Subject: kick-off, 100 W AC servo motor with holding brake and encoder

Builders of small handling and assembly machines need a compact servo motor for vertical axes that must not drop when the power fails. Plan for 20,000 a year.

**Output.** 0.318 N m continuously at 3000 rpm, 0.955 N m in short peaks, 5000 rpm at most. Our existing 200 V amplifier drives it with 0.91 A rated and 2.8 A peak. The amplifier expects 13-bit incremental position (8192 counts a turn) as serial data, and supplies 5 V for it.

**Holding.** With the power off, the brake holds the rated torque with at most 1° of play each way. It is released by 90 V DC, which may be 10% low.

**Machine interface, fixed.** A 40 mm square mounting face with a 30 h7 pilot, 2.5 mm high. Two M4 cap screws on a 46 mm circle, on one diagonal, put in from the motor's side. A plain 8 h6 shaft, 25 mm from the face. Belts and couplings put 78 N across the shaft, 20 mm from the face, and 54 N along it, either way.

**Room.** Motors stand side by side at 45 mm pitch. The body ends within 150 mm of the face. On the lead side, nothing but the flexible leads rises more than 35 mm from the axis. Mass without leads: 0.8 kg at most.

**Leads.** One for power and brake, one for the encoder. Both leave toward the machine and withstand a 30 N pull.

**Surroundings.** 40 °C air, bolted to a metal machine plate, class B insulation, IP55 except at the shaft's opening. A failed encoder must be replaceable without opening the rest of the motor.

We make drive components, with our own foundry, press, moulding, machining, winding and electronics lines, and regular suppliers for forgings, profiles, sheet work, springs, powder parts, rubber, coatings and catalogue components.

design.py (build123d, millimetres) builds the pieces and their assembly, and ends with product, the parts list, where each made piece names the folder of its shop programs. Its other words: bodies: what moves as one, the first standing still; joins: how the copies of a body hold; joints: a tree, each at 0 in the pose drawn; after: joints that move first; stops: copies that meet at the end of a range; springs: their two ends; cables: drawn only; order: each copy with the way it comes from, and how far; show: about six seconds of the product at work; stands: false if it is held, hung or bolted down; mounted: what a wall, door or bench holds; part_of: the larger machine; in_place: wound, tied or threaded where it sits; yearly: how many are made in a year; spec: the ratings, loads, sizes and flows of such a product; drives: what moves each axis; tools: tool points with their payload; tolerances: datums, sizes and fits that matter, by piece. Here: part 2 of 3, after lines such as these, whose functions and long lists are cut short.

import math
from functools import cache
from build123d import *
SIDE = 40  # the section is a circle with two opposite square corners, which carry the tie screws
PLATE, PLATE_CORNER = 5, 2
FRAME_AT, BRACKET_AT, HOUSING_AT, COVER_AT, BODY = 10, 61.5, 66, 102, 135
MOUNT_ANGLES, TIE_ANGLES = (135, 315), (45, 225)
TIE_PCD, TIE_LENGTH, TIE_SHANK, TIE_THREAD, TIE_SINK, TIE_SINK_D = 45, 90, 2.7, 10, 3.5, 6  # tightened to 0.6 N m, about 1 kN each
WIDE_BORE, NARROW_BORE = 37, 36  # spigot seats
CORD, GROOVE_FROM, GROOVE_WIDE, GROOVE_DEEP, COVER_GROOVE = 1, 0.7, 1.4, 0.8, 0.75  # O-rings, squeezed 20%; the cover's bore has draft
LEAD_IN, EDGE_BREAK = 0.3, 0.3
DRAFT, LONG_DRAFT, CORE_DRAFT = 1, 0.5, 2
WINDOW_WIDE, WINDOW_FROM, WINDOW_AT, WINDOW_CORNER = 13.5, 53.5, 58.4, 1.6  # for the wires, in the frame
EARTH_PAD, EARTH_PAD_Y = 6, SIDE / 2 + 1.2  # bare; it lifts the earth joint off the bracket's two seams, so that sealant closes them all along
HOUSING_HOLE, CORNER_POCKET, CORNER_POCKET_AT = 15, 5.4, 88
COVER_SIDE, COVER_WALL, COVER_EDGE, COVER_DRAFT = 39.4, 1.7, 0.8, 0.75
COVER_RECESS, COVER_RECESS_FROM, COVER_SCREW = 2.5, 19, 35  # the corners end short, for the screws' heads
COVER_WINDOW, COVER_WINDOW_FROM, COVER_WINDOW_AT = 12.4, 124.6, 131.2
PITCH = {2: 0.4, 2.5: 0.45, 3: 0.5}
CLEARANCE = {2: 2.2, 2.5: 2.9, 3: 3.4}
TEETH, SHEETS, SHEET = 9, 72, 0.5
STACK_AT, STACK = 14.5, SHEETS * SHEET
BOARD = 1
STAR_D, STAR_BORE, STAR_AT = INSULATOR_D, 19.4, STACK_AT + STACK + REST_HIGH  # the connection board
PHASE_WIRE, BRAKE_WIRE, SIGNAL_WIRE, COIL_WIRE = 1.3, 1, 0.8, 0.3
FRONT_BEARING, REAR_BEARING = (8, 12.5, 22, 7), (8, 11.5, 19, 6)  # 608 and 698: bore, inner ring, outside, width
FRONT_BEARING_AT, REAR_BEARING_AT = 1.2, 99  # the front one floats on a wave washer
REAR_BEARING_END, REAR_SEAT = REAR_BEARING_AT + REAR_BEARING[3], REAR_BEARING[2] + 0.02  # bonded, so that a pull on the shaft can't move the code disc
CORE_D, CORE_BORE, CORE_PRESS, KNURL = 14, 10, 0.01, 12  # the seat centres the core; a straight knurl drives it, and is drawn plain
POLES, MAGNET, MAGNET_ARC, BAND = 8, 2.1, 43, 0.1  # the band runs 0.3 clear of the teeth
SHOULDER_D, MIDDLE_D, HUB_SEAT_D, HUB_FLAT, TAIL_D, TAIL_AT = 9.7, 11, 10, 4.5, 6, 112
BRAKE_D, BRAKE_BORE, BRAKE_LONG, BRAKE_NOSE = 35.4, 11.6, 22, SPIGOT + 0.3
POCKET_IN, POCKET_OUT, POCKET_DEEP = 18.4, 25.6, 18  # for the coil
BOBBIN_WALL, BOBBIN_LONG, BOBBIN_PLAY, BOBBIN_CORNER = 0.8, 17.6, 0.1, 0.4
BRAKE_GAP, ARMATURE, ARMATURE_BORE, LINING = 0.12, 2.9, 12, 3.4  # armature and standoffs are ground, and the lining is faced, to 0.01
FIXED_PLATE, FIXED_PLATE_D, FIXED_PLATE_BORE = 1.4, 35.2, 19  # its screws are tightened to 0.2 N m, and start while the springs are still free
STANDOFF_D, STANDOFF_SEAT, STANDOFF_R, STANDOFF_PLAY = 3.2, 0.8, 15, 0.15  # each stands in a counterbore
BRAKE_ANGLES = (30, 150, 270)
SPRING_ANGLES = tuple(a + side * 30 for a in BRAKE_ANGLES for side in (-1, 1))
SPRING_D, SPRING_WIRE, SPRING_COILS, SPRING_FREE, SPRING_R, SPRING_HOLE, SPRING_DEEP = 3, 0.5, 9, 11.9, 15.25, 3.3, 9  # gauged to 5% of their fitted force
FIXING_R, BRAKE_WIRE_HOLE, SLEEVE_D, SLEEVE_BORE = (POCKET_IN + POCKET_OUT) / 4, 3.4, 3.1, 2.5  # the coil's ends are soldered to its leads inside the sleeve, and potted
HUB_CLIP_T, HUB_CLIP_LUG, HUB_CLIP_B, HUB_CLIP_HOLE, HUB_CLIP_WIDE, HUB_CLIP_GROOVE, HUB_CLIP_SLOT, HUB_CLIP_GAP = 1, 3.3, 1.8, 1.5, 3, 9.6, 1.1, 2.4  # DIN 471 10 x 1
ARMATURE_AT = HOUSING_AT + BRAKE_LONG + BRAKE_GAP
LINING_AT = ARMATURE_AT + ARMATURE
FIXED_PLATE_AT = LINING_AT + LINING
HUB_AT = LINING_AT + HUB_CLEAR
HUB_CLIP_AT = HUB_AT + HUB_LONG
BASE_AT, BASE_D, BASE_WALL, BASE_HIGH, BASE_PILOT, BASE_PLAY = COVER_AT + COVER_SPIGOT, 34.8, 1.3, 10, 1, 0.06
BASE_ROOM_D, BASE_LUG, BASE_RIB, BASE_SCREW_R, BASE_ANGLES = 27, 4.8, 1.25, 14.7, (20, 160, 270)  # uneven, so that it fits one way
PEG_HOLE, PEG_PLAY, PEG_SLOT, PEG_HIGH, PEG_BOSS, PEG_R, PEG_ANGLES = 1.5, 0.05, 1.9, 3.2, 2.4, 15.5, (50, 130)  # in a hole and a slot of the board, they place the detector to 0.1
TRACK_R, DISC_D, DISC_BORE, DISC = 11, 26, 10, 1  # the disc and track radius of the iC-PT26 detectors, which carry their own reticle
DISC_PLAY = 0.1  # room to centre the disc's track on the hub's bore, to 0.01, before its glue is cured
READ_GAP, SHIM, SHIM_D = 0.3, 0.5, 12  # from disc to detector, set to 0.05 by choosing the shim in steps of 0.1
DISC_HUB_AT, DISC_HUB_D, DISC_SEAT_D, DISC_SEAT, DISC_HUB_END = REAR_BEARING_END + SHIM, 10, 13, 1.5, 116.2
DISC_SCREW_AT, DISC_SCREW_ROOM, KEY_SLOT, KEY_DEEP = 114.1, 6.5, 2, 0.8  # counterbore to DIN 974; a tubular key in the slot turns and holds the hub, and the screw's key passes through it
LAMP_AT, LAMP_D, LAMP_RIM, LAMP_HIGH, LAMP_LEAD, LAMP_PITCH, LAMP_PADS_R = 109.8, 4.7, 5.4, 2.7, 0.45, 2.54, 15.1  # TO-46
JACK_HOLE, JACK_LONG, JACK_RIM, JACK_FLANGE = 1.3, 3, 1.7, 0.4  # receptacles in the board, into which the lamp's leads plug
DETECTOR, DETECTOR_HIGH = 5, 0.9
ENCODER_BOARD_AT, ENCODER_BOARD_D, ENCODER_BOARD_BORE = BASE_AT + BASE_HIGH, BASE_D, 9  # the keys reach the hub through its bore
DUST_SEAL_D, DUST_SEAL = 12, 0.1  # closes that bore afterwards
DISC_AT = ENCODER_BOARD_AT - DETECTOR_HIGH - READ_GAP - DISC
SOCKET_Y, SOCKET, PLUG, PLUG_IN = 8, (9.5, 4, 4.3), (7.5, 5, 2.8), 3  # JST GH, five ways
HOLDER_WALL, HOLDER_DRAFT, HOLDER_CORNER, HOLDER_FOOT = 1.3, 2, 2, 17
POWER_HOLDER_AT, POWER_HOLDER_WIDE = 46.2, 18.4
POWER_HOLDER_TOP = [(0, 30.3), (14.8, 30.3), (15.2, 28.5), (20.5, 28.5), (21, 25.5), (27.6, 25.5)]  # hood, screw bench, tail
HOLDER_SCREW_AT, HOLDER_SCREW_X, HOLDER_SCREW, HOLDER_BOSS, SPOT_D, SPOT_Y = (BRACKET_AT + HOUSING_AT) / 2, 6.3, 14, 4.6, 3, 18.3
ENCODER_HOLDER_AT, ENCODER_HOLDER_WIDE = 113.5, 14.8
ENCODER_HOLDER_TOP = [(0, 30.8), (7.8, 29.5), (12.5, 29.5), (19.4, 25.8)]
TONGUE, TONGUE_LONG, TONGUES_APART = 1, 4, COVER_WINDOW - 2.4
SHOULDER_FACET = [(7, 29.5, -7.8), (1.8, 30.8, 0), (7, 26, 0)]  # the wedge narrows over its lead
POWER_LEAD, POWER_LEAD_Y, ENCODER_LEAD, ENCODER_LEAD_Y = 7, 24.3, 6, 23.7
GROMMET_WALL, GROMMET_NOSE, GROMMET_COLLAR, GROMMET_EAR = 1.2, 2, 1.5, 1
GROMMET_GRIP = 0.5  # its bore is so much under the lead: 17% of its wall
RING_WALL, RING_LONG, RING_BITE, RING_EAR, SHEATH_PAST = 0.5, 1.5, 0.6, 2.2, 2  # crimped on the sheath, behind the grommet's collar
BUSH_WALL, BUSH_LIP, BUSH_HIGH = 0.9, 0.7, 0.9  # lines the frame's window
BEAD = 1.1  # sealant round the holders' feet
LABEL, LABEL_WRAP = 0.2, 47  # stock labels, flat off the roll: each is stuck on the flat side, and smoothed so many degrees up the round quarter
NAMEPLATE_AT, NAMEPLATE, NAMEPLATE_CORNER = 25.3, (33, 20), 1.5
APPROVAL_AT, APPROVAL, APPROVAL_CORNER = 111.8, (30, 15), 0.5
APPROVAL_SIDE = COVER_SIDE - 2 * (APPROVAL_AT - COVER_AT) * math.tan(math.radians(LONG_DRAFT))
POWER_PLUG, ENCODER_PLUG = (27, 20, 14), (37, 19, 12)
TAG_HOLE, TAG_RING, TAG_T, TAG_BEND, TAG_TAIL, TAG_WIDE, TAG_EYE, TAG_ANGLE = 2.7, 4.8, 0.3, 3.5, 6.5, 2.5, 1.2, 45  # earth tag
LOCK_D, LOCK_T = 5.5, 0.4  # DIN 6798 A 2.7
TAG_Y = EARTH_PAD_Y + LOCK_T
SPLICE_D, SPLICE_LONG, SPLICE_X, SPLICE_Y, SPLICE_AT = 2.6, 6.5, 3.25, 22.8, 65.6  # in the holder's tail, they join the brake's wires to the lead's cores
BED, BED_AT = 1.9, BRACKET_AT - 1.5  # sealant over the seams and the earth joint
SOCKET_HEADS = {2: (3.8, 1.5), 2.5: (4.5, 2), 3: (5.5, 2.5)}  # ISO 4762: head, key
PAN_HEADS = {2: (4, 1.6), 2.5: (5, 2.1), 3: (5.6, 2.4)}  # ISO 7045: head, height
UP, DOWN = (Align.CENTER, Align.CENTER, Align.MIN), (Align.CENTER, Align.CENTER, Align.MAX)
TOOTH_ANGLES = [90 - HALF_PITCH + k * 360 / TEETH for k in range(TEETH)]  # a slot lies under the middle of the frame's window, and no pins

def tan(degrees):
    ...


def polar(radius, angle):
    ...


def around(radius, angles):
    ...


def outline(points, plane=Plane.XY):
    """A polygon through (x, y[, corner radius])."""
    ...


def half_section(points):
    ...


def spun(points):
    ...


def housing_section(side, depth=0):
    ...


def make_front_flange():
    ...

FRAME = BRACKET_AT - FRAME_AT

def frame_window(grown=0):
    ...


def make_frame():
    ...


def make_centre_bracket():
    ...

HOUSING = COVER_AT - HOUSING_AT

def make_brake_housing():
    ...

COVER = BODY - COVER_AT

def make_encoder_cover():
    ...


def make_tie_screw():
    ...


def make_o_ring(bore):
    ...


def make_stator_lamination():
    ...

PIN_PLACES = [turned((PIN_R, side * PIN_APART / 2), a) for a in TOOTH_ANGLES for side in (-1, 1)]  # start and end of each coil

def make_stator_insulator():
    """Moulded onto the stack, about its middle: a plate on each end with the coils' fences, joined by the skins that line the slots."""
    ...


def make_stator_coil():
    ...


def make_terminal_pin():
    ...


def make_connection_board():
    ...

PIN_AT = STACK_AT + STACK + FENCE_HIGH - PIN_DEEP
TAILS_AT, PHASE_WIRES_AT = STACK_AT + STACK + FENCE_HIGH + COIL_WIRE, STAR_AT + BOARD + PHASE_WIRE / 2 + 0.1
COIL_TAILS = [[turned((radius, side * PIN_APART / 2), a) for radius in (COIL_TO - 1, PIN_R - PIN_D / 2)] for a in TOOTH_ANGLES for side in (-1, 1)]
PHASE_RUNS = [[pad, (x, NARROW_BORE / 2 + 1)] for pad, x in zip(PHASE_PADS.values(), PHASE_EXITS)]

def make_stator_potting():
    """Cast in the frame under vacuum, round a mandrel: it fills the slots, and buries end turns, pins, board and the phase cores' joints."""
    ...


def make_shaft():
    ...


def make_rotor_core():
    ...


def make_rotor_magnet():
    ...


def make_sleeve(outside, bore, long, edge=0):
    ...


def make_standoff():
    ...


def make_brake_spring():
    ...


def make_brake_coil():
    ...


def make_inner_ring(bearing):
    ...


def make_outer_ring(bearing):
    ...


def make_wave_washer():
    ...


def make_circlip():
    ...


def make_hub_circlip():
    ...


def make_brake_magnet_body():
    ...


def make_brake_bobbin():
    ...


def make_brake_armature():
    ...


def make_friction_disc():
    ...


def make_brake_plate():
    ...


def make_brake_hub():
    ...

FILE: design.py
# ================================================================ encoder
def make_encoder_base():
    """Carries the lamp and the board, and keeps dust off the disc. It stands on z = 0 and rises toward the cover."""
    draft = LONG_DRAFT + 0.1
    rim, pilot, bore, lean = BASE_D / 2, (HOUSING_HOLE - BASE_PLAY) / 2, SHIM_D / 2 + 0.3, BASE_HIGH * tan(draft)
    seat, in_wall, peg = LAMP_AT - BASE_AT, rim - BASE_WALL * 0.7, (PEG_HOLE - PEG_PLAY) / 2
    with BuildPart() as base:
        revolve(outline([(bore, -BASE_PILOT), (pilot - LEAD_IN, -BASE_PILOT), (pilot, LEAD_IN - BASE_PILOT), (pilot, 0), (rim, 0), (rim - lean, BASE_HIGH),
                         (rim - BASE_WALL + lean / 2, BASE_HIGH), (rim - BASE_WALL - lean / 2, BASE_WALL, 0.5), (bore, BASE_WALL)], Plane.XZ), Axis.Z)
        with BuildSketch(Plane.XY.offset(BASE_WALL)):  # two ribs beside each screw carry the board
            with Locations(*[Rot(0, 0, a) for a in BASE_ANGLES]):
                with Locations(*[(BASE_ROOM_D / 2, side * (BASE_LUG - BASE_RIB) / 2) for side in (-1, 1)]):
                    Rectangle(in_wall - BASE_ROOM_D / 2, BASE_RIB, align=(Align.MIN, Align.CENTER))
        extrude(amount=BASE_HIGH - BASE_WALL, taper=draft)
        with Locations(*[(x, y, BASE_WALL) for x, y in around(PEG_R, PEG_ANGLES)]):
            Cone(PEG_BOSS / 2, PEG_BOSS / 2 - lean, BASE_HIGH - BASE_WALL, align=UP)
        with Locations(*around(BASE_SCREW_R, BASE_ANGLES)):
            Hole(CLEARANCE[2] / 2)
        with Locations(*[(x, y, BASE_HIGH) for x, y in around(PEG_R, PEG_ANGLES)]):
            add(spun([(0, 0), (peg, 0), (peg, -BOARD), (peg - 0.1, 0.5 - PEG_HIGH), (peg - 0.4, -PEG_HIGH), (0, -PEG_HIGH)]))
        with BuildSketch(Plane.XY.offset(BASE_WALL)):  # two cheeks cradle the lamp; its leads run between them
            with Locations(*[(side * (LAMP_RIM / 2 - 0.05), TRACK_R) for side in (-1, 1)]):
                RectangleRounded(2, LAMP_D, 0.4)
        extrude(amount=seat + 1 - BASE_WALL, taper=DRAFT)
        with Locations((0, TRACK_R, seat)):
            Cylinder(LAMP_RIM / 2 + 0.05, 1, align=UP, mode=Mode.SUBTRACT)
        with BuildSketch(Plane.XY.offset(BASE_WALL)):  # the leads are glued to the sides of this rib, in line with their receptacles
            with Locations((0, in_wall)):
                Rectangle(LAMP_PITCH - LAMP_LEAD - 0.05, in_wall - LAMP_PADS_R + LAMP_LEAD, align=(Align.CENTER, Align.MAX))
        extrude(amount=BASE_HIGH - BASE_WALL - 1.5, taper=draft)
    return base.part


def make_encoder_led():
    """Stands on z = 0 and shines along +z; its formed leads pass round the disc's rim to the board."""
    out, up = LAMP_PADS_R - TRACK_R, ENCODER_BOARD_AT + 2 - LAMP_AT
    with BuildPart() as lamp:
        Cylinder(LAMP_RIM / 2, 0.4, align=UP)
        Cylinder(LAMP_D / 2, LAMP_HIGH, align=UP)
        with Locations((0, 0, LAMP_HIGH - 0.9)):
            Sphere(2.1)
        for side in (-1, 1):
            x = side * LAMP_PITCH / 2
            with BuildLine() as lead:
                FilletPolyline((x, 0, 0.2), (x, 0, -1.5), (x, out, -1.5), (x, out, up), radius=0.8)
            with BuildSketch(Plane((x, 0, 0.2))):
                Circle(LAMP_LEAD / 2)
            sweep(path=lead.line)
    return lamp.part


def make_lamp_receptacle():
    shell, lead = JACK_HOLE / 2 - 0.025, LAMP_LEAD / 2
    with BuildPart() as jack:  # its spring contact is drawn as a plain bore
        revolve(half_section([(shell, -JACK_FLANGE), (JACK_RIM / 2, -JACK_FLANGE), (JACK_RIM / 2, 0), (shell, 0), (shell, JACK_LONG), (lead, JACK_LONG), (lead, JACK_FLANGE)]), Axis.Z)
    return jack.part


DISC_SEAT_AT, DISC_HUB, DISC_SPIGOT = DISC_AT - DISC_HUB_AT, DISC_HUB_END - DISC_HUB_AT, DISC_BORE - DISC_PLAY
DISC_HUB_OUTSIDE = [(DISC_HUB_D / 2, 0), (DISC_HUB_D / 2, DISC_SEAT_AT - DISC_SEAT), (DISC_SEAT_D / 2, DISC_SEAT_AT - DISC_SEAT), (DISC_SEAT_D / 2, DISC_SEAT_AT),
                    (DISC_SPIGOT / 2, DISC_SEAT_AT), (DISC_SPIGOT / 2, DISC_HUB - LEAD_IN), (DISC_SPIGOT / 2 - LEAD_IN, DISC_HUB)]
DISC_HUB_DEEP = TAIL_AT + 0.5 - DISC_HUB_AT


def make_encoder_disc_hub():
    with BuildPart() as hub:
        revolve(half_section([*DISC_HUB_OUTSIDE, (0, DISC_HUB), (0, DISC_HUB_DEEP), (TAIL_D / 2, DISC_HUB_DEEP), (TAIL_D / 2, LEAD_IN), (TAIL_D / 2 + LEAD_IN, 0)]), Axis.Z)
        with Locations(Location((0, 0, -DISC_HUB), (0, 180, 0))):
            CounterBoreHole(CLEARANCE[3] / 2, DISC_SCREW_ROOM / 2, DISC_HUB_END - DISC_SCREW_AT)
            Box(DISC_SEAT_D, KEY_SLOT, KEY_DEEP, align=DOWN, mode=Mode.SUBTRACT)
    return hub.part


def make_gap_shim():
    with BuildPart() as ring:
        with BuildSketch():
            Circle(SHIM_D / 2)
            Circle(TAIL_D / 2 + 0.03, mode=Mode.SUBTRACT)
        extrude(amount=SHIM)
    return ring.part


def make_tile(side, high):
    with BuildPart() as tile:
        Box(side, side, high, align=UP)
    return tile.part


LAMP_PADS = [(side * LAMP_PITCH / 2, LAMP_PADS_R) for side in (-1, 1)]


def make_encoder_board():
    """The detector is on its underside, toward the disc; controller, line driver and socket are on top."""
    hole, slot = around(PEG_R, PEG_ANGLES)
    with BuildPart() as board:
        with BuildSketch():
            Circle(ENCODER_BOARD_D / 2)
            Circle(ENCODER_BOARD_BORE / 2, mode=Mode.SUBTRACT)
            with Locations(*around(BASE_SCREW_R, BASE_ANGLES)):
                Circle(CLEARANCE[2] / 2, mode=Mode.SUBTRACT)
            with Locations(*LAMP_PADS):
                Circle(JACK_HOLE / 2, mode=Mode.SUBTRACT)
            with Locations(hole):
                Circle(PEG_HOLE / 2, mode=Mode.SUBTRACT)
            with Locations(slot):
                SlotOverall(PEG_SLOT, PEG_HOLE, mode=Mode.SUBTRACT)
        extrude(amount=BOARD)
    return board.part


def make_dust_seal():
    with BuildPart() as seal:
        Cylinder(DUST_SEAL_D / 2, DUST_SEAL, align=DOWN)
    return seal.part


def make_board_socket():
    """Its mouth lies on y = 0 and faces +y; the catch is a window in its roof."""
    with BuildPart() as socket:
        Box(*SOCKET, align=(Align.CENTER, Align.MAX, Align.MIN))
        with Locations((0, 0, SOCKET[2] / 2)):
            Box(PLUG[0] + 0.1, PLUG_IN, PLUG[2] + 0.1, align=(Align.CENTER, Align.MAX, Align.CENTER), mode=Mode.SUBTRACT)
        with Locations((0, -1.5, SOCKET[2])):
            Box(2.2, 1.2, 2, mode=Mode.SUBTRACT)
    return socket.part


def make_board_plug():
    top = (SOCKET[2] + PLUG[2]) / 2
    with BuildPart() as plug:
        with Locations((0, -PLUG_IN, SOCKET[2] / 2)):
            Box(*PLUG, align=(Align.CENTER, Align.MIN, Align.CENTER))
        extrude(outline([(-2, top), (-0.95, top), (-0.95, top + 0.4)], Plane.YZ), amount=1, both=True)
    return plug.part


# ================================================================ lead holders, grommets, labels
def holder_prism(wide, long, inset):
    with BuildPart() as prism:
        with BuildSketch(Plane.XZ.offset(-HOLDER_FOOT)):
            with Locations((0, -long / 2)):
                RectangleRounded(wide - 2 * inset, long - 2 * inset, HOLDER_CORNER - inset / 2)
        extrude(amount=-HOLDER_FOOT, taper=HOLDER_DRAFT)
    return prism.part


def holder_shape(wide, top, inset=0):
    """A drafted block under the roof line top, smaller all round by inset."""
    long = top[-1][0]
    with BuildPart() as shape:
        with BuildSketch(Plane.YZ):
            Polygon((0, 5), (top[0][1], 5), *[(y, -depth) for depth, y in top], (top[-1][1], -long - 5), (0, -long - 5), align=None)
            if inset:
                offset(amount=-inset, kind=Kind.INTERSECTION)
        extrude(amount=wide, both=True)
        add(holder_prism(wide, long, inset), mode=Mode.INTERSECT)
    return shape.part


def arch(lead, height, depth, ear=0):
    """The grommet's section round its lead."""
    r = lead / 2 + GROMMET_WALL
    with BuildSketch(Plane.XY.offset(-depth)) as flat:
        with Locations((0, height)):
            Circle(r)
        for half in {r, r + ear}:
            foot = half + (height - HOLDER_FOOT) * tan(3)
            Polygon((-foot, HOLDER_FOOT), (foot, HOLDER_FOOT), (half, height), (-half, height), align=None)
    return flat.sketch


def lead_way(lead, height, ahead=GROMMET_NOSE):
    with BuildPart() as way:
        extrude(arch(lead, height, -ahead), amount=ahead + HOLDER_WALL + 0.6, dir=(0, 0, -1))
    return way.part


@cache
def power_seat():
    with BuildPart() as seat:
        extrude(housing_section(SIDE), amount=SIDE, both=True)
    return seat.part


@cache
def encoder_seat():
    with BuildPart() as seat:
        extrude(housing_section(COVER_SIDE, COVER_AT - ENCODER_HOLDER_AT), amount=-2 * COVER, taper=LONG_DRAFT)
    return seat.part


BENCH = POWER_HOLDER_TOP[2][1]
HOLDER_SCREWS = [Location((side * HOLDER_SCREW_X, BENCH, POWER_HOLDER_AT - HOLDER_SCREW_AT), (-90, 0, 0)) for side in (-1, 1)]


def power_holder_room():
    with BuildPart() as room:
        add(holder_shape(POWER_HOLDER_WIDE, POWER_HOLDER_TOP, HOLDER_WALL))
        with Locations(*HOLDER_SCREWS):
            Cone(HOLDER_BOSS / 2 - 0.2, HOLDER_BOSS / 2, BENCH - HOLDER_FOOT + 1, align=DOWN, mode=Mode.SUBTRACT)
    return room.part


@cache
def make_power_lead_holder():
    with BuildPart() as holder:
        add(holder_shape(POWER_HOLDER_WIDE, POWER_HOLDER_TOP))
        add(power_holder_room(), mode=Mode.SUBTRACT)
        add(lead_way(POWER_LEAD, POWER_LEAD_Y - 0.1), mode=Mode.SUBTRACT)
        with Locations(*HOLDER_SCREWS):
            Cone(CLEARANCE[2] / 2 + 0.15, CLEARANCE[2] / 2, BENCH - HOLDER_FOOT, align=DOWN, mode=Mode.SUBTRACT)
        add(power_seat(), mode=Mode.SUBTRACT)
    return holder.part


def encoder_wedge(inset=0):
    with BuildPart() as wedge:
        add(holder_shape(ENCODER_HOLDER_WIDE, ENCODER_HOLDER_TOP, inset))
        for side in (-1, 1):
            a, b, c = (Vector(side * x, y, z) for x, y, z in SHOULDER_FACET)
            split(bisect_by=Plane(a, z_dir=(c - a).cross(b - a) * -side).offset(-inset), keep=Keep.BOTTOM)
    return wedge.part


def encoder_holder_ribs(thick):
    """One inside each side wall, in line with the cover's window."""
    with BuildPart() as ribs:
        with BuildSketch(Plane.XZ.offset(-HOLDER_FOOT)):
            with Locations(*[(side * (TONGUES_APART + thick) / 2, ENCODER_HOLDER_AT - COVER_WINDOW_FROM - 0.2 - TONGUE_LONG / 2) for side in (-1, 1)]):
                RectangleRounded(thick, TONGUE_LONG, 0.4)
        extrude(amount=-SIDE / 2, taper=-DRAFT)
        add(encoder_wedge(HOLDER_WALL / 2), mode=Mode.INTERSECT)
    return ribs.part


@cache
def make_encoder_lead_holder():
    with BuildPart() as holder:
        add(encoder_wedge())
        add(encoder_wedge(HOLDER_WALL), mode=Mode.SUBTRACT)
        add(lead_way(ENCODER_LEAD, ENCODER_LEAD_Y - 0.1), mode=Mode.SUBTRACT)
        add(encoder_holder_ribs(3 * TONGUE))
        add(encoder_seat(), mode=Mode.SUBTRACT)
        add(encoder_holder_ribs(TONGUE))  # tongues that reach into the window and take the lead's pull
    return holder.part


@cache
def make_grommet(lead, height, nose, seat):
    neck = HOLDER_WALL + 0.4
    with BuildPart() as grommet:
        extrude(arch(lead, height, -nose), amount=nose + neck, dir=(0, 0, -1))
        extrude(arch(lead, height, neck, GROMMET_EAR), amount=GROMMET_COLLAR, dir=(0, 0, -1))
        add(seat(), mode=Mode.SUBTRACT)
        with Locations((0, height)):
            Hole((lead - GROMMET_GRIP) / 2)
    return grommet.part


def make_power_lead_grommet():
    return make_grommet(POWER_LEAD, POWER_LEAD_Y, GROMMET_NOSE, power_seat)


def make_encoder_lead_grommet():
    return make_grommet(ENCODER_LEAD, ENCODER_LEAD_Y, 0, encoder_seat)


def make_crimp_ring(lead):
    """Its two pinched ears are wider than the holder's mouth."""
    bore = lead - RING_BITE
    with BuildPart() as ring:
        with BuildSketch():
            Circle(bore / 2 + RING_WALL)
            SlotOverall(bore + 2 * (RING_WALL + RING_EAR), 3 * RING_WALL)
            Circle(bore / 2, mode=Mode.SUBTRACT)
        extrude(amount=-RING_LONG)
    return ring.part


def make_splice():
    """Closed at its far end; both wires enter at z = 0."""
    with BuildPart() as splice:
        revolve(half_section([(0, 1), (BRAKE_WIRE + 0.1, 1), (BRAKE_WIRE + 0.1, 0), (SPLICE_D / 2, 0), (SPLICE_D / 2, SPLICE_LONG, 1), (0, SPLICE_LONG)]), Axis.Z)
    return splice.part


def make_seam_sealant(*others):
    """Inside the power lead's holder it covers both seams from wall to wall, the screws' feet and the earth joint, and beds the splices."""
    with BuildPart() as bed:
        with Locations((0, 0, POWER_HOLDER_AT - BED_AT)):
            Box(SIDE, 2 * SIDE, SIDE, align=DOWN)
        add(Pos(0, BED) * power_seat(), mode=Mode.INTERSECT)
        add(power_holder_room(), mode=Mode.INTERSECT)
        for other in (power_seat(), *others):
            add(other, mode=Mode.SUBTRACT)
    return max(bed.solids(), key=lambda solid: solid.volume)


def make_wire_bush():
    with BuildPart() as bush:
        add(frame_window(BUSH_LIP))
        extrude(housing_section(SIDE), amount=-FRAME, mode=Mode.SUBTRACT)
        add(frame_window())
        Cylinder(NARROW_BORE / 2, FRAME, align=DOWN, mode=Mode.SUBTRACT)
        add(frame_window(-BUSH_WALL), mode=Mode.SUBTRACT)
    return bush.part


def make_sealant_bead(wide, long, seat, holder, grommet):
    """Runs round the holder's foot, from one side of the grommet to the other."""
    with BuildPart() as bead:
        with BuildSketch(Plane.XZ.offset(-HOLDER_FOOT)):
            with Locations((0, -long / 2)):
                RectangleRounded(wide + 2 * BEAD, long + 2 * BEAD, HOLDER_CORNER + BEAD)
        extrude(amount=-HOLDER_FOOT)
        add(Pos(0, BEAD) * seat(), mode=Mode.INTERSECT)
        fillet([e for e in bead.edges() if e.center().Y > HOLDER_FOOT + 0.3 and abs((e % 0.5).Y) < 0.8 and e.length < long], 0.85 * BEAD)
        for other in (seat(), holder, grommet):
            add(other, mode=Mode.SUBTRACT)
    return bead.part


def make_nameplate():
    return make_label(SIDE, *NAMEPLATE, NAMEPLATE_CORNER)


def make_approval_label():
    return make_label(APPROVAL_SIDE, *APPROVAL, APPROVAL_CORNER)


def make_label(side, long, wide, corner):
    """It lies on the flat side toward -x, and wraps up the round quarter."""
    r = side / 2
    flat = long - math.radians(LABEL_WRAP) * (r + LABEL / 2)
    with BuildPart() as label:
        with BuildSketch():
            Circle(r + LABEL)
            Circle(r, mode=Mode.SUBTRACT)
            Polygon((0, 0), (-side, 0), (-side, side * tan(LABEL_WRAP)), align=None, mode=Mode.INTERSECT)
            with Locations((-r, 0)):
                Rectangle(LABEL, flat, align=(Align.MAX, Align.MAX))
        extrude(amount=-wide)
        fillet([e for e in label.edges() if abs(e.length - LABEL) < 1e-3 and abs(e.center().Y) > 1], corner)
    return label.part


def make_power_plug():
    """Six pins in two rows, keyed by two ribs, with a latch on each side. The lead enters at x = 0."""
    long, wide, high = POWER_PLUG
    with BuildPart() as plug:
        Box(long * 0.6, wide, high, align=(Align.MIN, Align.CENTER, Align.MIN))
        fillet(plug.edges().filter_by(Axis.X), 1)
        with BuildSketch(Plane.YZ.offset(long * 0.6)):
            with Locations((0, high / 2)):
                with GridLocations(6.35, 6.35, 3, 2):
                    Circle(2.7)
                    Circle(1.8, mode=Mode.SUBTRACT)
                with GridLocations(12.7, 0, 2, 1):
                    Rectangle(1, 2)
        extrude(amount=long * 0.4)
        with Locations((0, 0, high / 2 - 2)):
            for side in (-1, 1):
                add(extrude(outline([(x, side * (wide / 2 + y)) for x, y in ((4, -1), (8, -1), (8, 1.5), (22, 1.5), (22, 0.5), (25, 2), (25, 3), (4, 3))]), amount=4, dir=(0, 0, 1), mode=Mode.PRIVATE))
    return plug.part


def make_encoder_plug():
    """A screened six-way plug with a keyed nose. The lead enters at x = 0."""
    long, wide, high = ENCODER_PLUG
    with BuildPart() as plug:
        with Locations((6, 0, 0)):
            Box(long - 14, wide, high, align=(Align.MIN, Align.CENTER, Align.MIN))
        fillet(plug.edges(), 2)
        with BuildSketch(Plane.YZ):
            with Locations((0, high / 2)):
                Circle(ENCODER_LEAD / 2 + 1.5)
        extrude(amount=7)
        with BuildSketch(Plane.YZ.offset(long - 8)):
            with Locations((0, high / 2)):
                Polygon((-5.5, -2.7), (4, -2.7), (5.5, -1.2), (5.5, 1.2), (4, 2.7), (-5.5, 2.7), align=None)
                Rectangle(7, 2, mode=Mode.SUBTRACT)
        extrude(amount=8)
    return plug.part


def make_earth_tag():
    tail = Location((TAG_BEND, 0, TAG_T / 2), (0, -TAG_ANGLE, 0))
    with BuildPart() as tag:
        Cylinder(TAG_RING / 2, TAG_T, align=UP)
        Box(TAG_BEND, TAG_WIDE, TAG_T, align=(Align.MIN, Align.CENTER, Align.MIN))
        with Locations(Location((TAG_BEND, 0, TAG_T / 2), (90, 0, 0))):
            Cylinder(TAG_T / 2, TAG_WIDE)
        with Locations(tail):
            Box(TAG_TAIL - TAG_WIDE / 2, TAG_WIDE, TAG_T, align=(Align.MIN, Align.CENTER, Align.CENTER))
        with Locations(tail * Pos(TAG_TAIL - TAG_WIDE / 2, 0)):
            Cylinder(TAG_WIDE / 2, TAG_T)
            Cylinder(TAG_EYE / 2, 3 * TAG_T, mode=Mode.SUBTRACT)
        Cylinder(TAG_HOLE / 2, 3 * TAG_T, mode=Mode.SUBTRACT)
    return tag.part


def make_lock_washer():
    with BuildPart() as washer:
        with BuildSketch():
            Circle(LOCK_D / 2)
            Circle(TAG_HOLE / 2, mode=Mode.SUBTRACT)
            with PolarLocations(LOCK_D / 2, 9):
                Rectangle(1.4, 0.3, mode=Mode.SUBTRACT)
        extrude(amount=LOCK_T)
    return washer.part


def make_socket_screw(d, length):
    head, key = SOCKET_HEADS[d]
    with BuildPart() as screw:
        revolve(half_section([(0, -d), (head / 2 - 0.2, -d), (head / 2, 0.2 - d), (head / 2, 0), (d / 2, 0), (d / 2, length - 0.12 * d), (0.38 * d, length), (0, length)]), Axis.Z)
        with BuildSketch(Plane.XY.offset(d)):
            RegularPolygon(key / 2, 6, major_radius=False)
        extrude(amount=-0.55 * d, mode=Mode.SUBTRACT)
    return screw.part


def make_pan_screw(d, length):
    head, high = PAN_HEADS[d]
    with BuildPart() as screw:
        revolve(half_section([(0, -high), (head / 2, -high, 0.55 * high), (head / 2, 0), (d / 2, 0), (d / 2, length - 0.12 * d), (0.38 * d, length), (0, length)]), Axis.Z)
        with BuildSketch(Plane.XY.offset(high)):
            Rectangle(0.55 * head, 0.14 * head)
            Rectangle(0.14 * head, 0.55 * head)
        extrude(amount=-0.55 * high, mode=Mode.SUBTRACT)
    return screw.part


MOTOR = Plane((0, 0, SIDE / 2), x_dir=(0, 1, 0), z_dir=(1, 0, 0)).location
BACKWARD, UPWARD = Rot(0, 180, 0), Rot(-90, 0, 0)


def at(depth, place=(0, 0), turn=0):
    return MOTOR * Location((*place, -depth), (0, 0, turn))


def point(x, y, depth):
    return [-depth, x, SIDE / 2 + y]


RING_MIDDLE = GROOVE_FROM + GROOVE_WIDE / 2
STACK_MIDDLE = STACK_AT + STACK / 2
COIL_AT = HOUSING_AT + BRAKE_LONG - POCKET_DEEP
SPRING_AT = HOUSING_AT + BRAKE_LONG - SPRING_DEEP
POWER_RING_AT, ENCODER_RING_AT = (start + HOLDER_WALL + 0.4 + GROMMET_COLLAR for start in (POWER_HOLDER_AT, ENCODER_HOLDER_AT))
POWER_PLUG_AT, ENCODER_PLUG_AT = (-96, 38, 0), (-18, 66, 0)

if __name__ == "__main__":
    lamination, coil, pin, magnet = make_stator_lamination(), make_stator_coil(), make_terminal_pin(), make_rotor_magnet()
    standoff, spring, splice = make_standoff(), make_brake_spring(), make_splice()
    tie_screw = make_tie_screw()
    wide_ring, narrow_ring = make_o_ring(WIDE_BORE - 2 * CORD), make_o_ring(NARROW_BORE - 2 * CORD)
    power_grommet, encoder_grommet = make_power_lead_grommet(), make_encoder_lead_grommet()
    power_bead = make_sealant_bead(POWER_HOLDER_WIDE, POWER_HOLDER_TOP[-1][0], power_seat, holder_shape(POWER_HOLDER_WIDE, POWER_HOLDER_TOP), lead_way(POWER_LEAD, POWER_LEAD_Y))
    encoder_bead = make_sealant_bead(ENCODER_HOLDER_WIDE, ENCODER_HOLDER_TOP[-1][0], encoder_seat, encoder_wedge(), lead_way(ENCODER_LEAD, ENCODER_LEAD_Y))
    bracket, earth = make_centre_bracket(), Pos(0, EARTH_PAD_Y, POWER_HOLDER_AT - HOLDER_SCREW_AT) * UPWARD
    tag = earth * Location((0, 0, LOCK_T), (0, 0, -90))
    splices = [Pos(side * SPLICE_X, SPLICE_Y, POWER_HOLDER_AT - SPLICE_AT) for side in (-1, 1)]
    seam_sealant = make_seam_sealant(Pos(0, 0, POWER_HOLDER_AT - BRACKET_AT) * bracket, earth * Cylinder(LOCK_D / 2, PLATE, align=UP), tag * make_earth_tag(), *[place * splice for place in splices])
    assembly = Compound(children=[
        at(0) * make_front_flange(),  # Front flange-1
        at(FRAME_AT) * make_frame(),  # Frame-1
        at(BRACKET_AT) * bracket,  # Centre bracket-1
        at(HOUSING_AT) * make_brake_housing(),  # Brake housing-1
        at(COVER_AT) * make_encoder_cover(),  # Encoder cover-1
        *[at(root + RING_MIDDLE) * wide_ring for root in (FRAME_AT, HOUSING_AT)],  # Large O-ring
        *[at(depth) * narrow_ring for depth in (BRACKET_AT - RING_MIDDLE, COVER_AT + RING_MIDDLE)],  # Small O-ring
        *[at(TIE_SINK, p) * tie_screw for p in around(TIE_PCD / 2, TIE_ANGLES)],  # Tie screw, thread lock
        *[at(BODY - COVER_RECESS, p) * BACKWARD * make_pan_screw(3, COVER_SCREW) for p in around(TIE_PCD / 2, TIE_ANGLES)],  # Cover screw, thread lock
        *[at(STACK_AT + (k + 1) * SHEET) * lamination for k in range(SHEETS)],  # Stator lamination
        at(STACK_MIDDLE) * make_stator_insulator(),  # Stator insulator-1
        *[at(STACK_MIDDLE, turn=a) * coil for a in TOOTH_ANGLES],  # Stator coil
        *[at(PIN_AT, p) * pin for p in PIN_PLACES],  # Terminal pin
        at(STAR_AT + BOARD) * make_connection_board(),  # Connection board-1
        at(0) * make_stator_potting(),  # Stator potting-1
        at(0) * make_shaft(),  # Shaft-1
        at(STACK_AT) * make_rotor_core(),  # Rotor core-1
        *[at(STACK_AT, turn=k * 360 / POLES) * magnet for k in range(POLES)],  # Rotor magnet
        at(STACK_AT) * make_sleeve(CORE_D + 2 * (MAGNET + BAND), CORE_D + 2 * MAGNET, STACK),  # Magnet band-1
        at(FRONT_BEARING_AT) * make_wave_washer(),  # Wave washer-1
        at(FRONT_BEARING_AT + FRONT_BEARING[3]) * make_inner_ring(FRONT_BEARING),  # Front bearing inner ring-1
        at(FRONT_BEARING_AT + FRONT_BEARING[3]) * make_outer_ring(FRONT_BEARING),  # Front bearing outer ring-1
        at(REAR_BEARING_END) * make_inner_ring(REAR_BEARING),  # Rear bearing inner ring-1
        at(REAR_BEARING_END) * make_outer_ring(REAR_BEARING),  # Rear bearing outer ring-1
        at(REAR_BEARING_AT) * make_circlip(),  # Circlip-1
        at(HOUSING_AT) * make_brake_magnet_body(),  # Brake magnet body-1
        *[at(BRACKET_AT, p) * make_socket_screw(2.5, 8) for p in around(FIXING_R, BRAKE_ANGLES)],  # Magnet body screw, thread lock
        at(COIL_AT) * make_brake_bobbin(),  # Brake bobbin-1
        at(COIL_AT + BOBBIN_WALL + 0.1) * make_brake_coil(),  # Brake coil-1
        at(BRACKET_AT, (0, FIXING_R)) * make_sleeve(SLEEVE_D, SLEEVE_BORE, COIL_AT - BRACKET_AT),  # Brake wire sleeve-1
        *[at(ARMATURE_AT, p) * spring for p in around(SPRING_R, SPRING_ANGLES)],  # Brake spring
        at(LINING_AT) * make_brake_armature(),  # Brake armature-1
        at(FIXED_PLATE_AT) * make_friction_disc(),  # Friction disc-1
        at(FIXED_PLATE_AT + FIXED_PLATE) * make_brake_plate(),  # Brake plate-1
        *[at(HOUSING_AT + BRAKE_LONG - STANDOFF_SEAT, p) * standoff for p in around(STANDOFF_R, BRAKE_ANGLES)],  # Standoff
        *[at(FIXED_PLATE_AT + FIXED_PLATE, p) * BACKWARD * make_socket_screw(2, 14) for p in around(STANDOFF_R, BRAKE_ANGLES)],  # Brake plate screw, thread lock
        at(HUB_AT) * make_brake_hub(),  # Brake hub-1
        at(HUB_CLIP_AT + HUB_CLIP_T) * make_hub_circlip(),  # Hub circlip-1
        at(BASE_AT) * BACKWARD * make_encoder_base(),  # Encoder base-1
        at(LAMP_AT, (0, TRACK_R)) * BACKWARD * make_encoder_led(),  # Encoder LED-1
        at(DISC_HUB_AT) * make_gap_shim(),  # Gap shim-1
        at(DISC_HUB_AT) * make_encoder_disc_hub(),  # Encoder disc hub-1
        at(DISC_AT) * make_sleeve(DISC_D, DISC_BORE, DISC),  # Encoder code disc-1
        at(DISC_SCREW_AT) * BACKWARD * make_socket_screw(3, 6),  # Disc hub screw, thread lock-1
        at(ENCODER_BOARD_AT, (0, TRACK_R)) * make_tile(DETECTOR, DETECTOR_HIGH),  # Encoder detector-1
        at(ENCODER_BOARD_AT) * BACKWARD * make_encoder_board(),  # Encoder board-1
        *[at(ENCODER_BOARD_AT, p) * make_lamp_receptacle() for p in LAMP_PADS],  # Lamp receptacle
        *[at(ENCODER_BOARD_AT + BOARD, p) * BACKWARD * make_pan_screw(2, 14) for p in around(BASE_SCREW_R, BASE_ANGLES)],  # Encoder screw, thread lock
        at(ENCODER_BOARD_AT + BOARD) * make_dust_seal(),  # Dust seal-1
        at(ENCODER_BOARD_AT + BOARD, (0, SOCKET_Y), 180) * BACKWARD * make_board_socket(),  # Board socket-1
        at(ENCODER_BOARD_AT + BOARD, (0, SOCKET_Y), 180) * BACKWARD * make_board_plug(),  # Board plug-1
        at(POWER_HOLDER_AT) * earth * make_lock_washer(),  # Earth lock washer-1
        at(POWER_HOLDER_AT) * tag * make_earth_tag(),  # Earth tag-1
        at(POWER_HOLDER_AT) * earth * Pos(0, 0, LOCK_T + TAG_T) * make_pan_screw(2.5, 5),  # Earth screw-1
        *[at(POWER_HOLDER_AT) * place * splice for place in splices],  # Brake wire splice

        at(POWER_HOLDER_AT) * seam_sealant,  # Seam sealant-1
        at(POWER_RING_AT, (0, POWER_LEAD_Y)) * make_crimp_ring(POWER_LEAD),  # Power lead crimp ring-1
        at(ENCODER_RING_AT, (0, ENCODER_LEAD_Y)) * make_crimp_ring(ENCODER_LEAD),  # Encoder lead crimp ring-1
        at(FRAME_AT) * make_wire_bush(),  # Wire bush-1
        at(POWER_HOLDER_AT) * power_grommet,  # Power lead grommet-1
        at(POWER_HOLDER_AT) * make_power_lead_holder(),  # Power lead holder-1
        *[at(POWER_HOLDER_AT) * place * make_pan_screw(2, HOLDER_SCREW) for place in HOLDER_SCREWS],  # Holder screw, thread lock
        at(POWER_HOLDER_AT) * power_bead,  # Power holder sealant-1
        at(ENCODER_HOLDER_AT) * encoder_grommet,  # Encoder lead grommet-1
        at(ENCODER_HOLDER_AT) * make_encoder_lead_holder(),  # Encoder lead holder-1
        at(ENCODER_HOLDER_AT) * encoder_bead,  # Encoder holder sealant-1
        at(NAMEPLATE_AT) * make_nameplate(),  # Nameplate-1
        at(APPROVAL_AT) * Rot(0, -LONG_DRAFT, 0) * make_approval_label(),  # Approval label-1
        Location(POWER_PLUG_AT, (0, 0, 180)) * make_power_plug(),  # Power plug-1
        Location(ENCODER_PLUG_AT, (0, 0, 180)) * make_encoder_plug(),  # Encoder plug-1
    ])


def copies(name, count, first=1):
    return [f"{name}-{k}" for k in range(first, first + count)]


def made(name, material, finish, **more):
    return {name: {"folder": name.split(",")[0].lower().replace(" ", "_"), "material": material, "finish": finish, **more}}


def bought(name, what, material, finish, grams, **more):
    return {name: {"bought": what, "material": material, "finish": finish, "grams": grams, **more}}


def female(d, start, end):
    return {"male": False, "d": d, "pitch": PITCH[d], "from": list(start), "to": list(end)}


def cable(d, finish, *stations):
    """Through (x, y, depth, heading), in the motor's axes."""
    return {"d": d, "finish": finish, "through": [["housing", point(x, y, depth), [-way[2], way[0], way[1]]] for x, y, depth, way in stations]}


FRONT, REAR, TOP, NEAR = [1, 0, 0], [-1, 0, 0], [0, 0, 1], [0, -1, 0]


def put(what, way, travel):
    return {"put": what if isinstance(what, list) else [what], "from": way, "travel": travel}


LAMINATIONS, COILS, PINS, MAGNETS = copies("Stator lamination", SHEETS), copies("Stator coil", TEETH), copies("Terminal pin", 2 * TEETH), copies("Rotor magnet", POLES)
SPRINGS, SPLICES, JACKS = copies("Brake spring", len(SPRING_ANGLES)), copies("Brake wire splice", 2), copies("Lamp receptacle", 2)
AHEAD, BACK, RISING, FALLING = (0, 0, -1), (0, 0, 1), (0, 1, 0), (0, -1, 0)
POWER_SHEATH_AT, ENCODER_SHEATH_AT = (start + RING_LONG + SHEATH_PAST for start in (POWER_RING_AT, ENCODER_RING_AT))
BRAKE_WIRES_AT, SIGNAL_WIRES_AT = WINDOW_AT - BUSH_WALL - 0.6, ENCODER_BOARD_AT + BOARD + SOCKET[2] / 2
LOOP_Y, LOOP_R = -7, 5.3  # 60 mm of loose wire: the cover comes off far enough to reach the plug's latch
LOOP_AT = SIGNAL_WIRES_AT + 2 * LOOP_R
EARTH_LOOP_Y, EARTH_LOOP_R, EARTH_LOOP_AT = 26.3, 3 * PHASE_WIRE, 60.3  # 20 mm of slack, so that a pull on the lead reaches the earth core last
TAG_EYE_Y, TAG_EYE_AT = TAG_Y + polar(TAG_TAIL - TAG_WIDE / 2, TAG_ANGLE)[1] + TAG_T, HOLDER_SCREW_AT - TAG_BEND - polar(TAG_TAIL - TAG_WIDE / 2, TAG_ANGLE)[0]
PLAIN, PAINT, PLASTIC = "steel", "black paint", "black plastic"
CASTING, RESIN = "aluminium A380", "PBT-GF30 V0"

product = {
    "name": "AC servo motor 100 W with holding brake and encoder",
    "yearly": 20000,
    "part_of": "servo axis of a machine, fed by its fused amplifier",
    "stands": False,
    "mounted": ["Front flange-1"],  # at work it is centred by its pilot and bolted to the machine by two M4 screws
    "pieces": {
        **made("Front flange", CASTING, PAINT, inside="aluminium"),
        **made("Frame", "aluminium 6063-T6", PAINT),
        **made("Centre bracket", CASTING, PAINT),
        **made("Brake housing", CASTING, PAINT, threads=[female(3, (x, y, HOUSING_AT - CORNER_POCKET_AT), (x, y, -HOUSING)) for x, y in around(TIE_PCD / 2, TIE_ANGLES)]),
        **made("Encoder cover", RESIN, PLASTIC),
        **made("Tie screw, thread lock", "bolt steel 23MnB4", "blackened steel", threads=[{"male": True, "d": 3, "pitch": PITCH[3], "from": [0, 0, TIE_THREAD - TIE_LENGTH], "to": [0, 0, -TIE_LENGTH]}]),
        **made("Stator lamination", "electrical steel M400-50A", "grey steel"),
        **made("Stator insulator", "PA6 V0", "white plastic"),
        **made("Terminal pin", "brass C260", "tinned"),
        **made("Connection board", "FR4", "green"),
        **made("Shaft", "steel C45", PLAIN),
        **made("Rotor core", "free-cutting steel 11SMnPb30", PLAIN),
        **made("Brake magnet body", "sintered steel", "blackened steel", threads=[female(2.5, (x, y, 0), (x, y, POCKET_DEEP - BRAKE_LONG)) for x, y in around(FIXING_R, BRAKE_ANGLES)]),  # soft iron
        **made("Brake bobbin", "PA6-GF30", "white plastic"),
        **made("Brake spring", "spring steel", PLAIN),
        **made("Brake armature", "steel DC01", "nickel"),
        **made("Friction disc", "bakelite", "brown plastic"),  # a phenolic brake lining with fibres and friction fillers
        **made("Brake plate", "steel DC01", "nickel"),
        **made("Standoff", "cold-heading steel C10C", "nickel"),
        **made("Brake hub", "sintered steel", "grey steel"),
        **made("Encoder base", "PPS-GF40", PLASTIC),
        **made("Encoder disc hub", "aluminium 6061-T6", "aluminium"),
        **made("Encoder board", "FR4", "green"),
        **made("Power lead holder", RESIN, PLASTIC),
        **made("Encoder lead holder", RESIN, PLASTIC),
        **made("Power lead grommet", "rubber NBR", "black rubber"),
        **made("Encoder lead grommet", "rubber NBR", "black rubber"),
        **made("Wire bush", "rubber NBR", "black rubber"),
        **bought("Stator coil", "enamelled copper wire 0.25, grade 1, class F, 92 turns, 2.9 ohms", "enamelled copper wire", "copper", 3.8),
        **bought("Stator potting", "epoxy potting compound, mineral-filled, class F, V0", "epoxy resin", PLASTIC, 12),
        **bought("Brake coil", "enamelled copper wire 0.075, 4730 turns, 1320 ohms, with two 0.1 mm2 leads, for a holding brake 0.32 N m, 90 V DC 6 W", "enamelled copper wire", "copper", 13),
        **bought("Brake wire sleeve", "insulating sleeving 2.5 x 0.3, glass fibre with polyurethane varnish, class F", "glass fibre, polyurethane", "white plastic", 0.04),
        **bought("Rotor magnet", "neodymium arc magnet N45SH, R9.1 x R7 x 36, 43 degrees, magnetised radially", "neodymium", "nickel", 3.4),
        **bought("Magnet band", "glass-fibre banding tape with epoxy resin, 0.1 thick", "glass fibre tape", "#c9b673 plastic", 0.35),
        "Front bearing inner ring": {"bought": "BEARING 608"},
        "Front bearing outer ring": {"bought": "BEARING 608"},
        "Rear bearing inner ring": {"bought": "BEARING 698"},
        "Rear bearing outer ring": {"bought": "BEARING 698"},
        **bought("Wave washer", "wave spring washer for bearing 608, 21.6 x 17.8 x 0.3, 30 N", "spring steel", "bright steel", 0.277, flexible=True),
        **bought("Gap shim", "shim ring 6 x 12 x 0.5, steel, DIN 988", "steel strip, cold rolled", "steel", 0.333),
        **bought("Circlip", "bore circlip DIN 472 19 x 1, groove 20 x 1.1", "spring steel", "blackened spring steel", 0.85),
        **bought("Hub circlip", "shaft circlip DIN 471 10 x 1, groove 9.6 x 1.1", "spring steel", "blackened spring steel", 0.427),
        "Large O-ring": {"bought": "ORING 35x1", "material": "rubber NBR"},
        "Small O-ring": {"bought": "ORING 34x1", "material": "rubber NBR"},
        "Cover screw, thread lock": {"bought": f"ISO7045 M3x{COVER_SCREW}", "finish": "blackened steel"},
        "Magnet body screw, thread lock": {"bought": "ISO4762 M2.5x8"},
        "Brake plate screw, thread lock": {"bought": "ISO4762 M2x14"},
        "Disc hub screw, thread lock": {"bought": "ISO4762 M3x6"},
        "Encoder screw, thread lock": {"bought": "ISO7045 M2x14"},
        "Earth screw": {"bought": "ISO7045 M2.5x5"},
        "Holder screw, thread lock": {"bought": f"ISO7045 M2x{HOLDER_SCREW}", "finish": "blackened steel"},
        **bought("Earth lock washer", "serrated lock washer DIN 6798 A 2.7, 5.5 x 0.4", "spring steel", "zinc steel", 0.05),
        **bought("Power lead crimp ring", "two-ear crimp ring for a 7 mm lead", "tinned steel", "tinned", 0.2),
        **bought("Encoder lead crimp ring", "two-ear crimp ring for a 6 mm lead", "tinned steel", "tinned", 0.18),
        **bought("Brake wire splice", "closed-end crimp splice for two 0.1 mm2 wires, in a heat-shrink cap, 300 V", "tinned brass, polyolefin", PLASTIC, 0.1),
        **bought("Seam sealant", "polyurethane sealant, black", "polyurethane rubber", "black rubber", 0.3),
        **bought("Earth tag", "solder tag M2.5, tail bent up 45 deg", "brass, tinned", "tinned", 0.076),
        **bought("Encoder LED", "infrared LED 850 nm 20 mA, TO-46 with collimating lens, formed leads", "steel can, glass lens", "nickel", 0.3),
        **bought("Lamp receptacle", "pin receptacle for leads of 0.4 to 0.5 mm, for a 1.3 hole", "brass, gold-plated", "gold", 0.03),
        **bought("Encoder code disc", "optical encoder code disc 26 x 10 x 1, chrome on glass, 2048 lines at radius 11, index and pole tracks", "glass", "clear", 1.1),
        **bought("Encoder detector", "phased-array optical encoder IC iC-PT26 for 2048 lines, 5 V, six channels, 120 C, QFN-32 5 x 5", "epoxy, silicon", PLASTIC, 0.06),
        **bought("Dust seal", "self-adhesive polyester dot 12 x 0.1", "PET", PLASTIC, 0.02),
        **bought("Board socket", "JST GH socket SM05B-GHS-TB, 5 ways, 1 A", "nylon, brass contacts", "white plastic", 0.2),
        **bought("Board plug", "JST GH plug GHR-05V-S, 5 ways, 1 A, keyed and latched", "nylon, brass contacts", "white plastic", 0.1),
        **bought("Power holder sealant", "polyurethane sealant, black", "polyurethane rubber", "black rubber", 0.1),
        **bought("Encoder holder sealant", "polyurethane sealant, black", "polyurethane rubber", "black rubber", 0.1),
        **bought("Nameplate", "self-adhesive polyester label 33 x 20, blank, for thermal transfer, on the roll", "PET", "#d2d3d9 plastic", 0.18),
        **bought("Approval label", "self-adhesive polyester label 30 x 15, blank, for thermal transfer, on the roll", "PET", "#c3c5cd plastic", 0.12),
        **bought("Power plug", "Universal MATE-N-LOK plug, 6 ways, 600 V 13 A, keyed", "nylon, brass contacts", "white plastic", 8),
        **bought("Encoder plug", "screened encoder plug, IEEE 1394 type, 6 ways, 1 A, keyed", "PBT, steel shell", PLASTIC, 12),
    },
    "bodies": {
        "housing": ["Front flange-1"],
        "rotor": ["Shaft-1", "Rotor core-1", *MAGNETS, "Magnet band-1", "Front bearing inner ring-1", "Rear bearing inner ring-1", "Brake hub-1", "Hub circlip-1", "Friction disc-1",  # the disc also slides 0.06 along its hub
                  "Gap shim-1", "Encoder disc hub-1", "Encoder code disc-1", "Disc hub screw, thread lock-1"],
        "armature": ["Brake armature-1"],
    },
    "joins": [
        *[[a, b, "glue"] for a, b in zip(LAMINATIONS, LAMINATIONS[1:])],  # bonding varnish
        *[[sheet, "Frame-1", "glue"] for sheet in LAMINATIONS],  # epoxy, cured hot
        *[["Stator insulator-1", sheet, "overmould"] for sheet in LAMINATIONS],
        ["Stator potting-1", "Frame-1", "glue"],
        *[[part, "Stator insulator-1", "glue"] for part in (*COILS, *PINS)],
        *[[pin, "Connection board-1", "solder"] for pin in PINS],
        ["Rotor core-1", "Shaft-1", "press"],
        ["Brake hub-1", "Shaft-1", "glue"], ["Rear bearing outer ring-1", "Brake housing-1", "glue"],  # retaining compound for 175 C
        ["Hub circlip-1", "Shaft-1", "snap"],
        ["Front bearing inner ring-1", "Shaft-1", "press"], ["Rear bearing inner ring-1", "Shaft-1", "press"],
        *[[magnet, "Rotor core-1", "glue"] for magnet in MAGNETS],
        ["Magnet band-1", MAGNETS[0], "glue"],  # its resin bonds it to all eight
        ["Brake bobbin-1", "Brake magnet body-1", "glue"], ["Brake coil-1", "Brake bobbin-1", "glue"], ["Brake wire sleeve-1", "Brake magnet body-1", "glue"],  # potted
        ["Encoder code disc-1", "Encoder disc hub-1", "glue"], ["Encoder LED-1", "Encoder base-1", "glue"], ["Dust seal-1", "Encoder board-1", "glue"],
        *[[part, "Encoder board-1", "solder"] for part in ("Encoder detector-1", "Board socket-1", *JACKS)], ["Board plug-1", "Board socket-1", "snap"],
        ["Encoder lead holder-1", "Encoder cover-1", "glue"], ["Wire bush-1", "Frame-1", "glue"], ["Circlip-1", "Brake housing-1", "snap"],
        ["Seam sealant-1", "Centre bracket-1", "glue"], *[[splice, "Seam sealant-1", "glue"] for splice in SPLICES],
        ["Power holder sealant-1", "Power lead holder-1", "glue"], ["Encoder holder sealant-1", "Encoder lead holder-1", "glue"],
        ["Power lead grommet-1", "Frame-1", "glue"], ["Encoder lead grommet-1", "Encoder cover-1", "glue"],  # bedded in the holders' sealant
        ["Nameplate-1", "Frame-1", "glue"], ["Approval label-1", "Encoder cover-1", "glue"],
    ],
    "joints": [
        {"name": "brake", "type": "slide", "on": "housing", "moves": "armature", "at": point(0, 0, ARMATURE_AT), "axis": FRONT, "range": [0, BRAKE_GAP]},
        {"name": "shaft", "type": "hinge", "on": "housing", "moves": "rotor", "at": point(0, 0, 0), "axis": FRONT, "after": {"brake": BRAKE_GAP}},
    ],
    "stops": [
        {"joint": "brake", "at": 0, "between": ["Brake armature-1", "Friction disc-1"]},
        {"joint": "brake", "at": BRAKE_GAP, "between": ["Brake armature-1", "Brake magnet body-1"]},
    ],
    "springs": [{"copy": name, "from": ["housing", point(*p, SPRING_AT)], "to": ["armature", point(*p, ARMATURE_AT)]} for name, p in zip(SPRINGS, around(SPRING_R, SPRING_ANGLES))],
    "drives": [{"joint": "shaft", "by": [COILS[0], MAGNETS[0]], "rated": 0.318, "peak": 0.955, "speed": 5000 * 6, "brake": True}],
    "tools": [{"on": "Shaft-1", "at": point(0, 0, -20), "payload_kg": 8}],
    # Supplies, all from the amplifier's cabinet, which holds the fuses and the overload trip, and is left out:
    #   U, V, W    200 V PWM from the servo amplifier, 0.91 A rated and 2.8 A peak; power plug 1 to 3, 0.3 mm2 cores, connection board, nine coils in star
    #   earth      power plug 4, earth tag and screw on the centre bracket
    #   brake      90 V DC, 0.068 A, from a rectifier through a relay with a surge suppressor; power plug 5 and 6, two splices, brake coil
    #   encoder    5 V, 0.15 A, from the amplifier; encoder plug, board plug, encoder board, receptacles, LED; data and data bar go back as RS-485
    #   The stop button opens the amplifier's contactor and the brake's relay, and the springs apply the brake.
    # Each lead is one cable, and its cores are drawn only where they are out of the sheath
    "cables": [
        cable(POWER_LEAD, "black rubber", (0, POWER_LEAD_Y, POWER_SHEATH_AT, AHEAD), (0, POWER_LEAD_Y, POWER_HOLDER_AT - GROMMET_NOSE, AHEAD), (-9.8, 22.4, 22.5, (-0.85, -0.2, -1)),
              (-24.5, 16.5, 3, (-0.4, -0.33, -1)), (-19, -4, -36, (0.8, -0.6, -0.7)), (12, -16.4, -46, (1, 0, 0)), (38, -16.4, -20, BACK),
              (POWER_PLUG_AT[1], POWER_PLUG[2] / 2 - SIDE / 2, -POWER_PLUG_AT[0], BACK)),
        cable(ENCODER_LEAD, "black rubber", (0, ENCODER_LEAD_Y, ENCODER_SHEATH_AT, AHEAD), (0, ENCODER_LEAD_Y, ENCODER_HOLDER_AT - GROMMET_NOSE, AHEAD), (-5, 25.3, 92, (-0.4, 0.17, -1)),
              (-12.5, 29.3, 68, (-0.15, 0.08, -1)), (-15.5, 27.8, 42, (-0.2, -0.13, -1)), (-22, 23.5, 20, (-0.4, -0.25, -1)), (-31.5, 17.8, 1, (-0.35, -0.33, -1)),
              (-25, -4, -41, (0.8, -0.6, -0.7)), (14, -16.9, -54, (1, 0, 0)), (ENCODER_PLUG_AT[1], ENCODER_PLUG[2] / 2 - SIDE / 2, -ENCODER_PLUG_AT[0], BACK)),
        *[cable(PHASE_WIRE, colour + " plastic", *[(*p, PHASE_WIRES_AT, (end[0] - pad[0], end[1] - pad[1], 0)) for p in (pad, end)], (end[0] * 0.4, 22.2 + abs(end[0]) / 4, POWER_SHEATH_AT, AHEAD))
          for (pad, end), colour in zip(PHASE_RUNS, ("red", "white", "blue"))],
        *[cable(COIL_WIRE, "copper", *[(*p, TAILS_AT, (pin[0] - coil[0], pin[1] - coil[1], 0)) for p in (coil, pin)]) for coil, pin in COIL_TAILS],
        cable(PHASE_WIRE, "green plastic", (0, TAG_EYE_Y, TAG_EYE_AT, (-1, 0.4, 0.3)), (-EARTH_LOOP_R, EARTH_LOOP_Y, EARTH_LOOP_AT, BACK), (0, EARTH_LOOP_Y, EARTH_LOOP_AT + EARTH_LOOP_R, (1, 0, 0)),
              (EARTH_LOOP_R, EARTH_LOOP_Y, EARTH_LOOP_AT, AHEAD), (1, EARTH_LOOP_Y, POWER_SHEATH_AT, (-0.4, 0, -1))),
        *[cable(BRAKE_WIRE, "yellow plastic", (side * 0.6, FIXING_R, COIL_AT + BOBBIN_WALL, AHEAD), (side * 0.6, FIXING_R, BRAKE_WIRES_AT + 3, AHEAD), (side * 0.6, FIXING_R + 3, BRAKE_WIRES_AT, RISING),
                (side * 0.6, SIDE / 2 + BUSH_HIGH, BRAKE_WIRES_AT, RISING), (side * SPLICE_X, SPLICE_Y - 0.3, BED_AT, BACK), (side * SPLICE_X, SPLICE_Y - BRAKE_WIRE / 2, SPLICE_AT + 1, BACK)) for side in (-1, 1)],
        *[cable(BRAKE_WIRE, "yellow plastic", (side * SPLICE_X, SPLICE_Y + BRAKE_WIRE / 2, SPLICE_AT + 1, AHEAD), (side * SPLICE_X, SPLICE_Y + 0.7, BRACKET_AT, AHEAD),
                (side * 2.2, POWER_LEAD_Y + 0.6, POWER_SHEATH_AT, AHEAD)) for side in (-1, 1)],
        *[cable(SIGNAL_WIRE, colour + " plastic", (k * 1.25, SOCKET_Y - PLUG[1] + PLUG_IN, SIGNAL_WIRES_AT, FALLING), (k * 1.25, LOOP_Y, SIGNAL_WIRES_AT, FALLING),
                (k * 1.25, LOOP_Y - LOOP_R, SIGNAL_WIRES_AT + LOOP_R, BACK), (k * 1.25, LOOP_Y, LOOP_AT, RISING), (k * 1.2, ENCODER_LEAD_Y - 4, LOOP_AT, RISING),
                (k * 1.1, ENCODER_LEAD_Y, LOOP_AT - 4, AHEAD), (k * 0.9, ENCODER_LEAD_Y, ENCODER_SHEATH_AT, AHEAD))
          for k, colour in zip(range(2, -3, -1), ("red", "black", "light blue", "white", "grey"))],
    ],
    "order": [
        {"group": "stator", "steps": [
            {"put": LAMINATIONS[:1]}, *[put(sheet, REAR, 5) for sheet in LAMINATIONS[1:]],
            put("Stator insulator-1", REAR, 45), put(PINS, REAR, 10),  # the insulator is moulded onto the bonded stack
            {"put": COILS, "in_place": "wound"}, put("Connection board-1", REAR, 10)]},
        # The power lead comes with its grommet, crimp ring and plug. Its phase cores go in by the window, and are soldered to the board through the frame's open rear.
        {"group": "wound frame", "steps": [
            {"put": ["Frame-1"]}, put("@stator", FRONT, 55), put("Wire bush-1", TOP, 10), put("Power lead grommet-1", TOP, 10), put("Power lead crimp ring-1", TOP, 10),
            {"put": ["Stator potting-1"], "in_place": "poured"}]},
        {"group": "rotor", "steps": [
            {"put": ["Shaft-1"]}, put("Rotor core-1", FRONT, 80),
            *[put(magnet, [0, *polar(1, k * 360 / POLES + MAGNET_ARC / 2)], 10) for k, magnet in enumerate(MAGNETS)],
            {"put": ["Magnet band-1"], "in_place": "wound"}, put(["Front bearing inner ring-1", "Front bearing outer ring-1"], FRONT, 40)]},
        {"group": "brake winding", "steps": [{"put": ["Brake bobbin-1"]}, {"put": ["Brake coil-1"], "in_place": "wound"}]},
        {"group": "brake", "steps": [
            {"put": ["Brake magnet body-1"]}, put("@brake winding", REAR, 20), put("Brake wire sleeve-1", FRONT, 10), put(SPRINGS, REAR, 15), put(copies("Standoff", 3), REAR, 10),
            put("Brake armature-1", REAR, 10), put("Friction disc-1", REAR, 10), put("Brake plate-1", REAR, 10), put(copies("Brake plate screw, thread lock", 3), REAR, 15)]},
        {"group": "braked bracket", "steps": [
            {"put": ["Centre bracket-1"]}, put("Small O-ring-1", FRONT, 6), put("Large O-ring-2", REAR, 6), put("@brake", REAR, 10), put(copies("Magnet body screw, thread lock", 3), FRONT, 15)]},
        {"group": "rear end", "steps": [
            {"put": ["Brake housing-1"]}, put(["Rear bearing inner ring-1", "Rear bearing outer ring-1"], FRONT, 45), put("Circlip-1", FRONT, 40), put("Small O-ring-2", REAR, 8)]},
        {"group": "code disc", "steps": [{"put": ["Encoder disc hub-1"]}, put("Encoder code disc-1", REAR, 5)]},  # centred under a microscope, then cured by UV light
        {"group": "encoder board", "steps": [{"put": ["Encoder board-1"]}, put("Encoder detector-1", FRONT, 5), put(JACKS, FRONT, 5), put("Board socket-1", REAR, 5)]},
        {"put": ["Front flange-1"]}, put("Large O-ring-1", REAR, 6), put("Wave washer-1", REAR, 15), put("@rotor", REAR, 45), put("@wound frame", REAR, 110),
        put("@braked bracket", REAR, 60),  # it stops 20 short while the brake's two wires are led out through the window
        put("Brake hub-1", REAR, 25), put("Hub circlip-1", REAR, 20),  # the brake is released by those wires; the compound is put in the hub's bore, so that its excess goes rearward
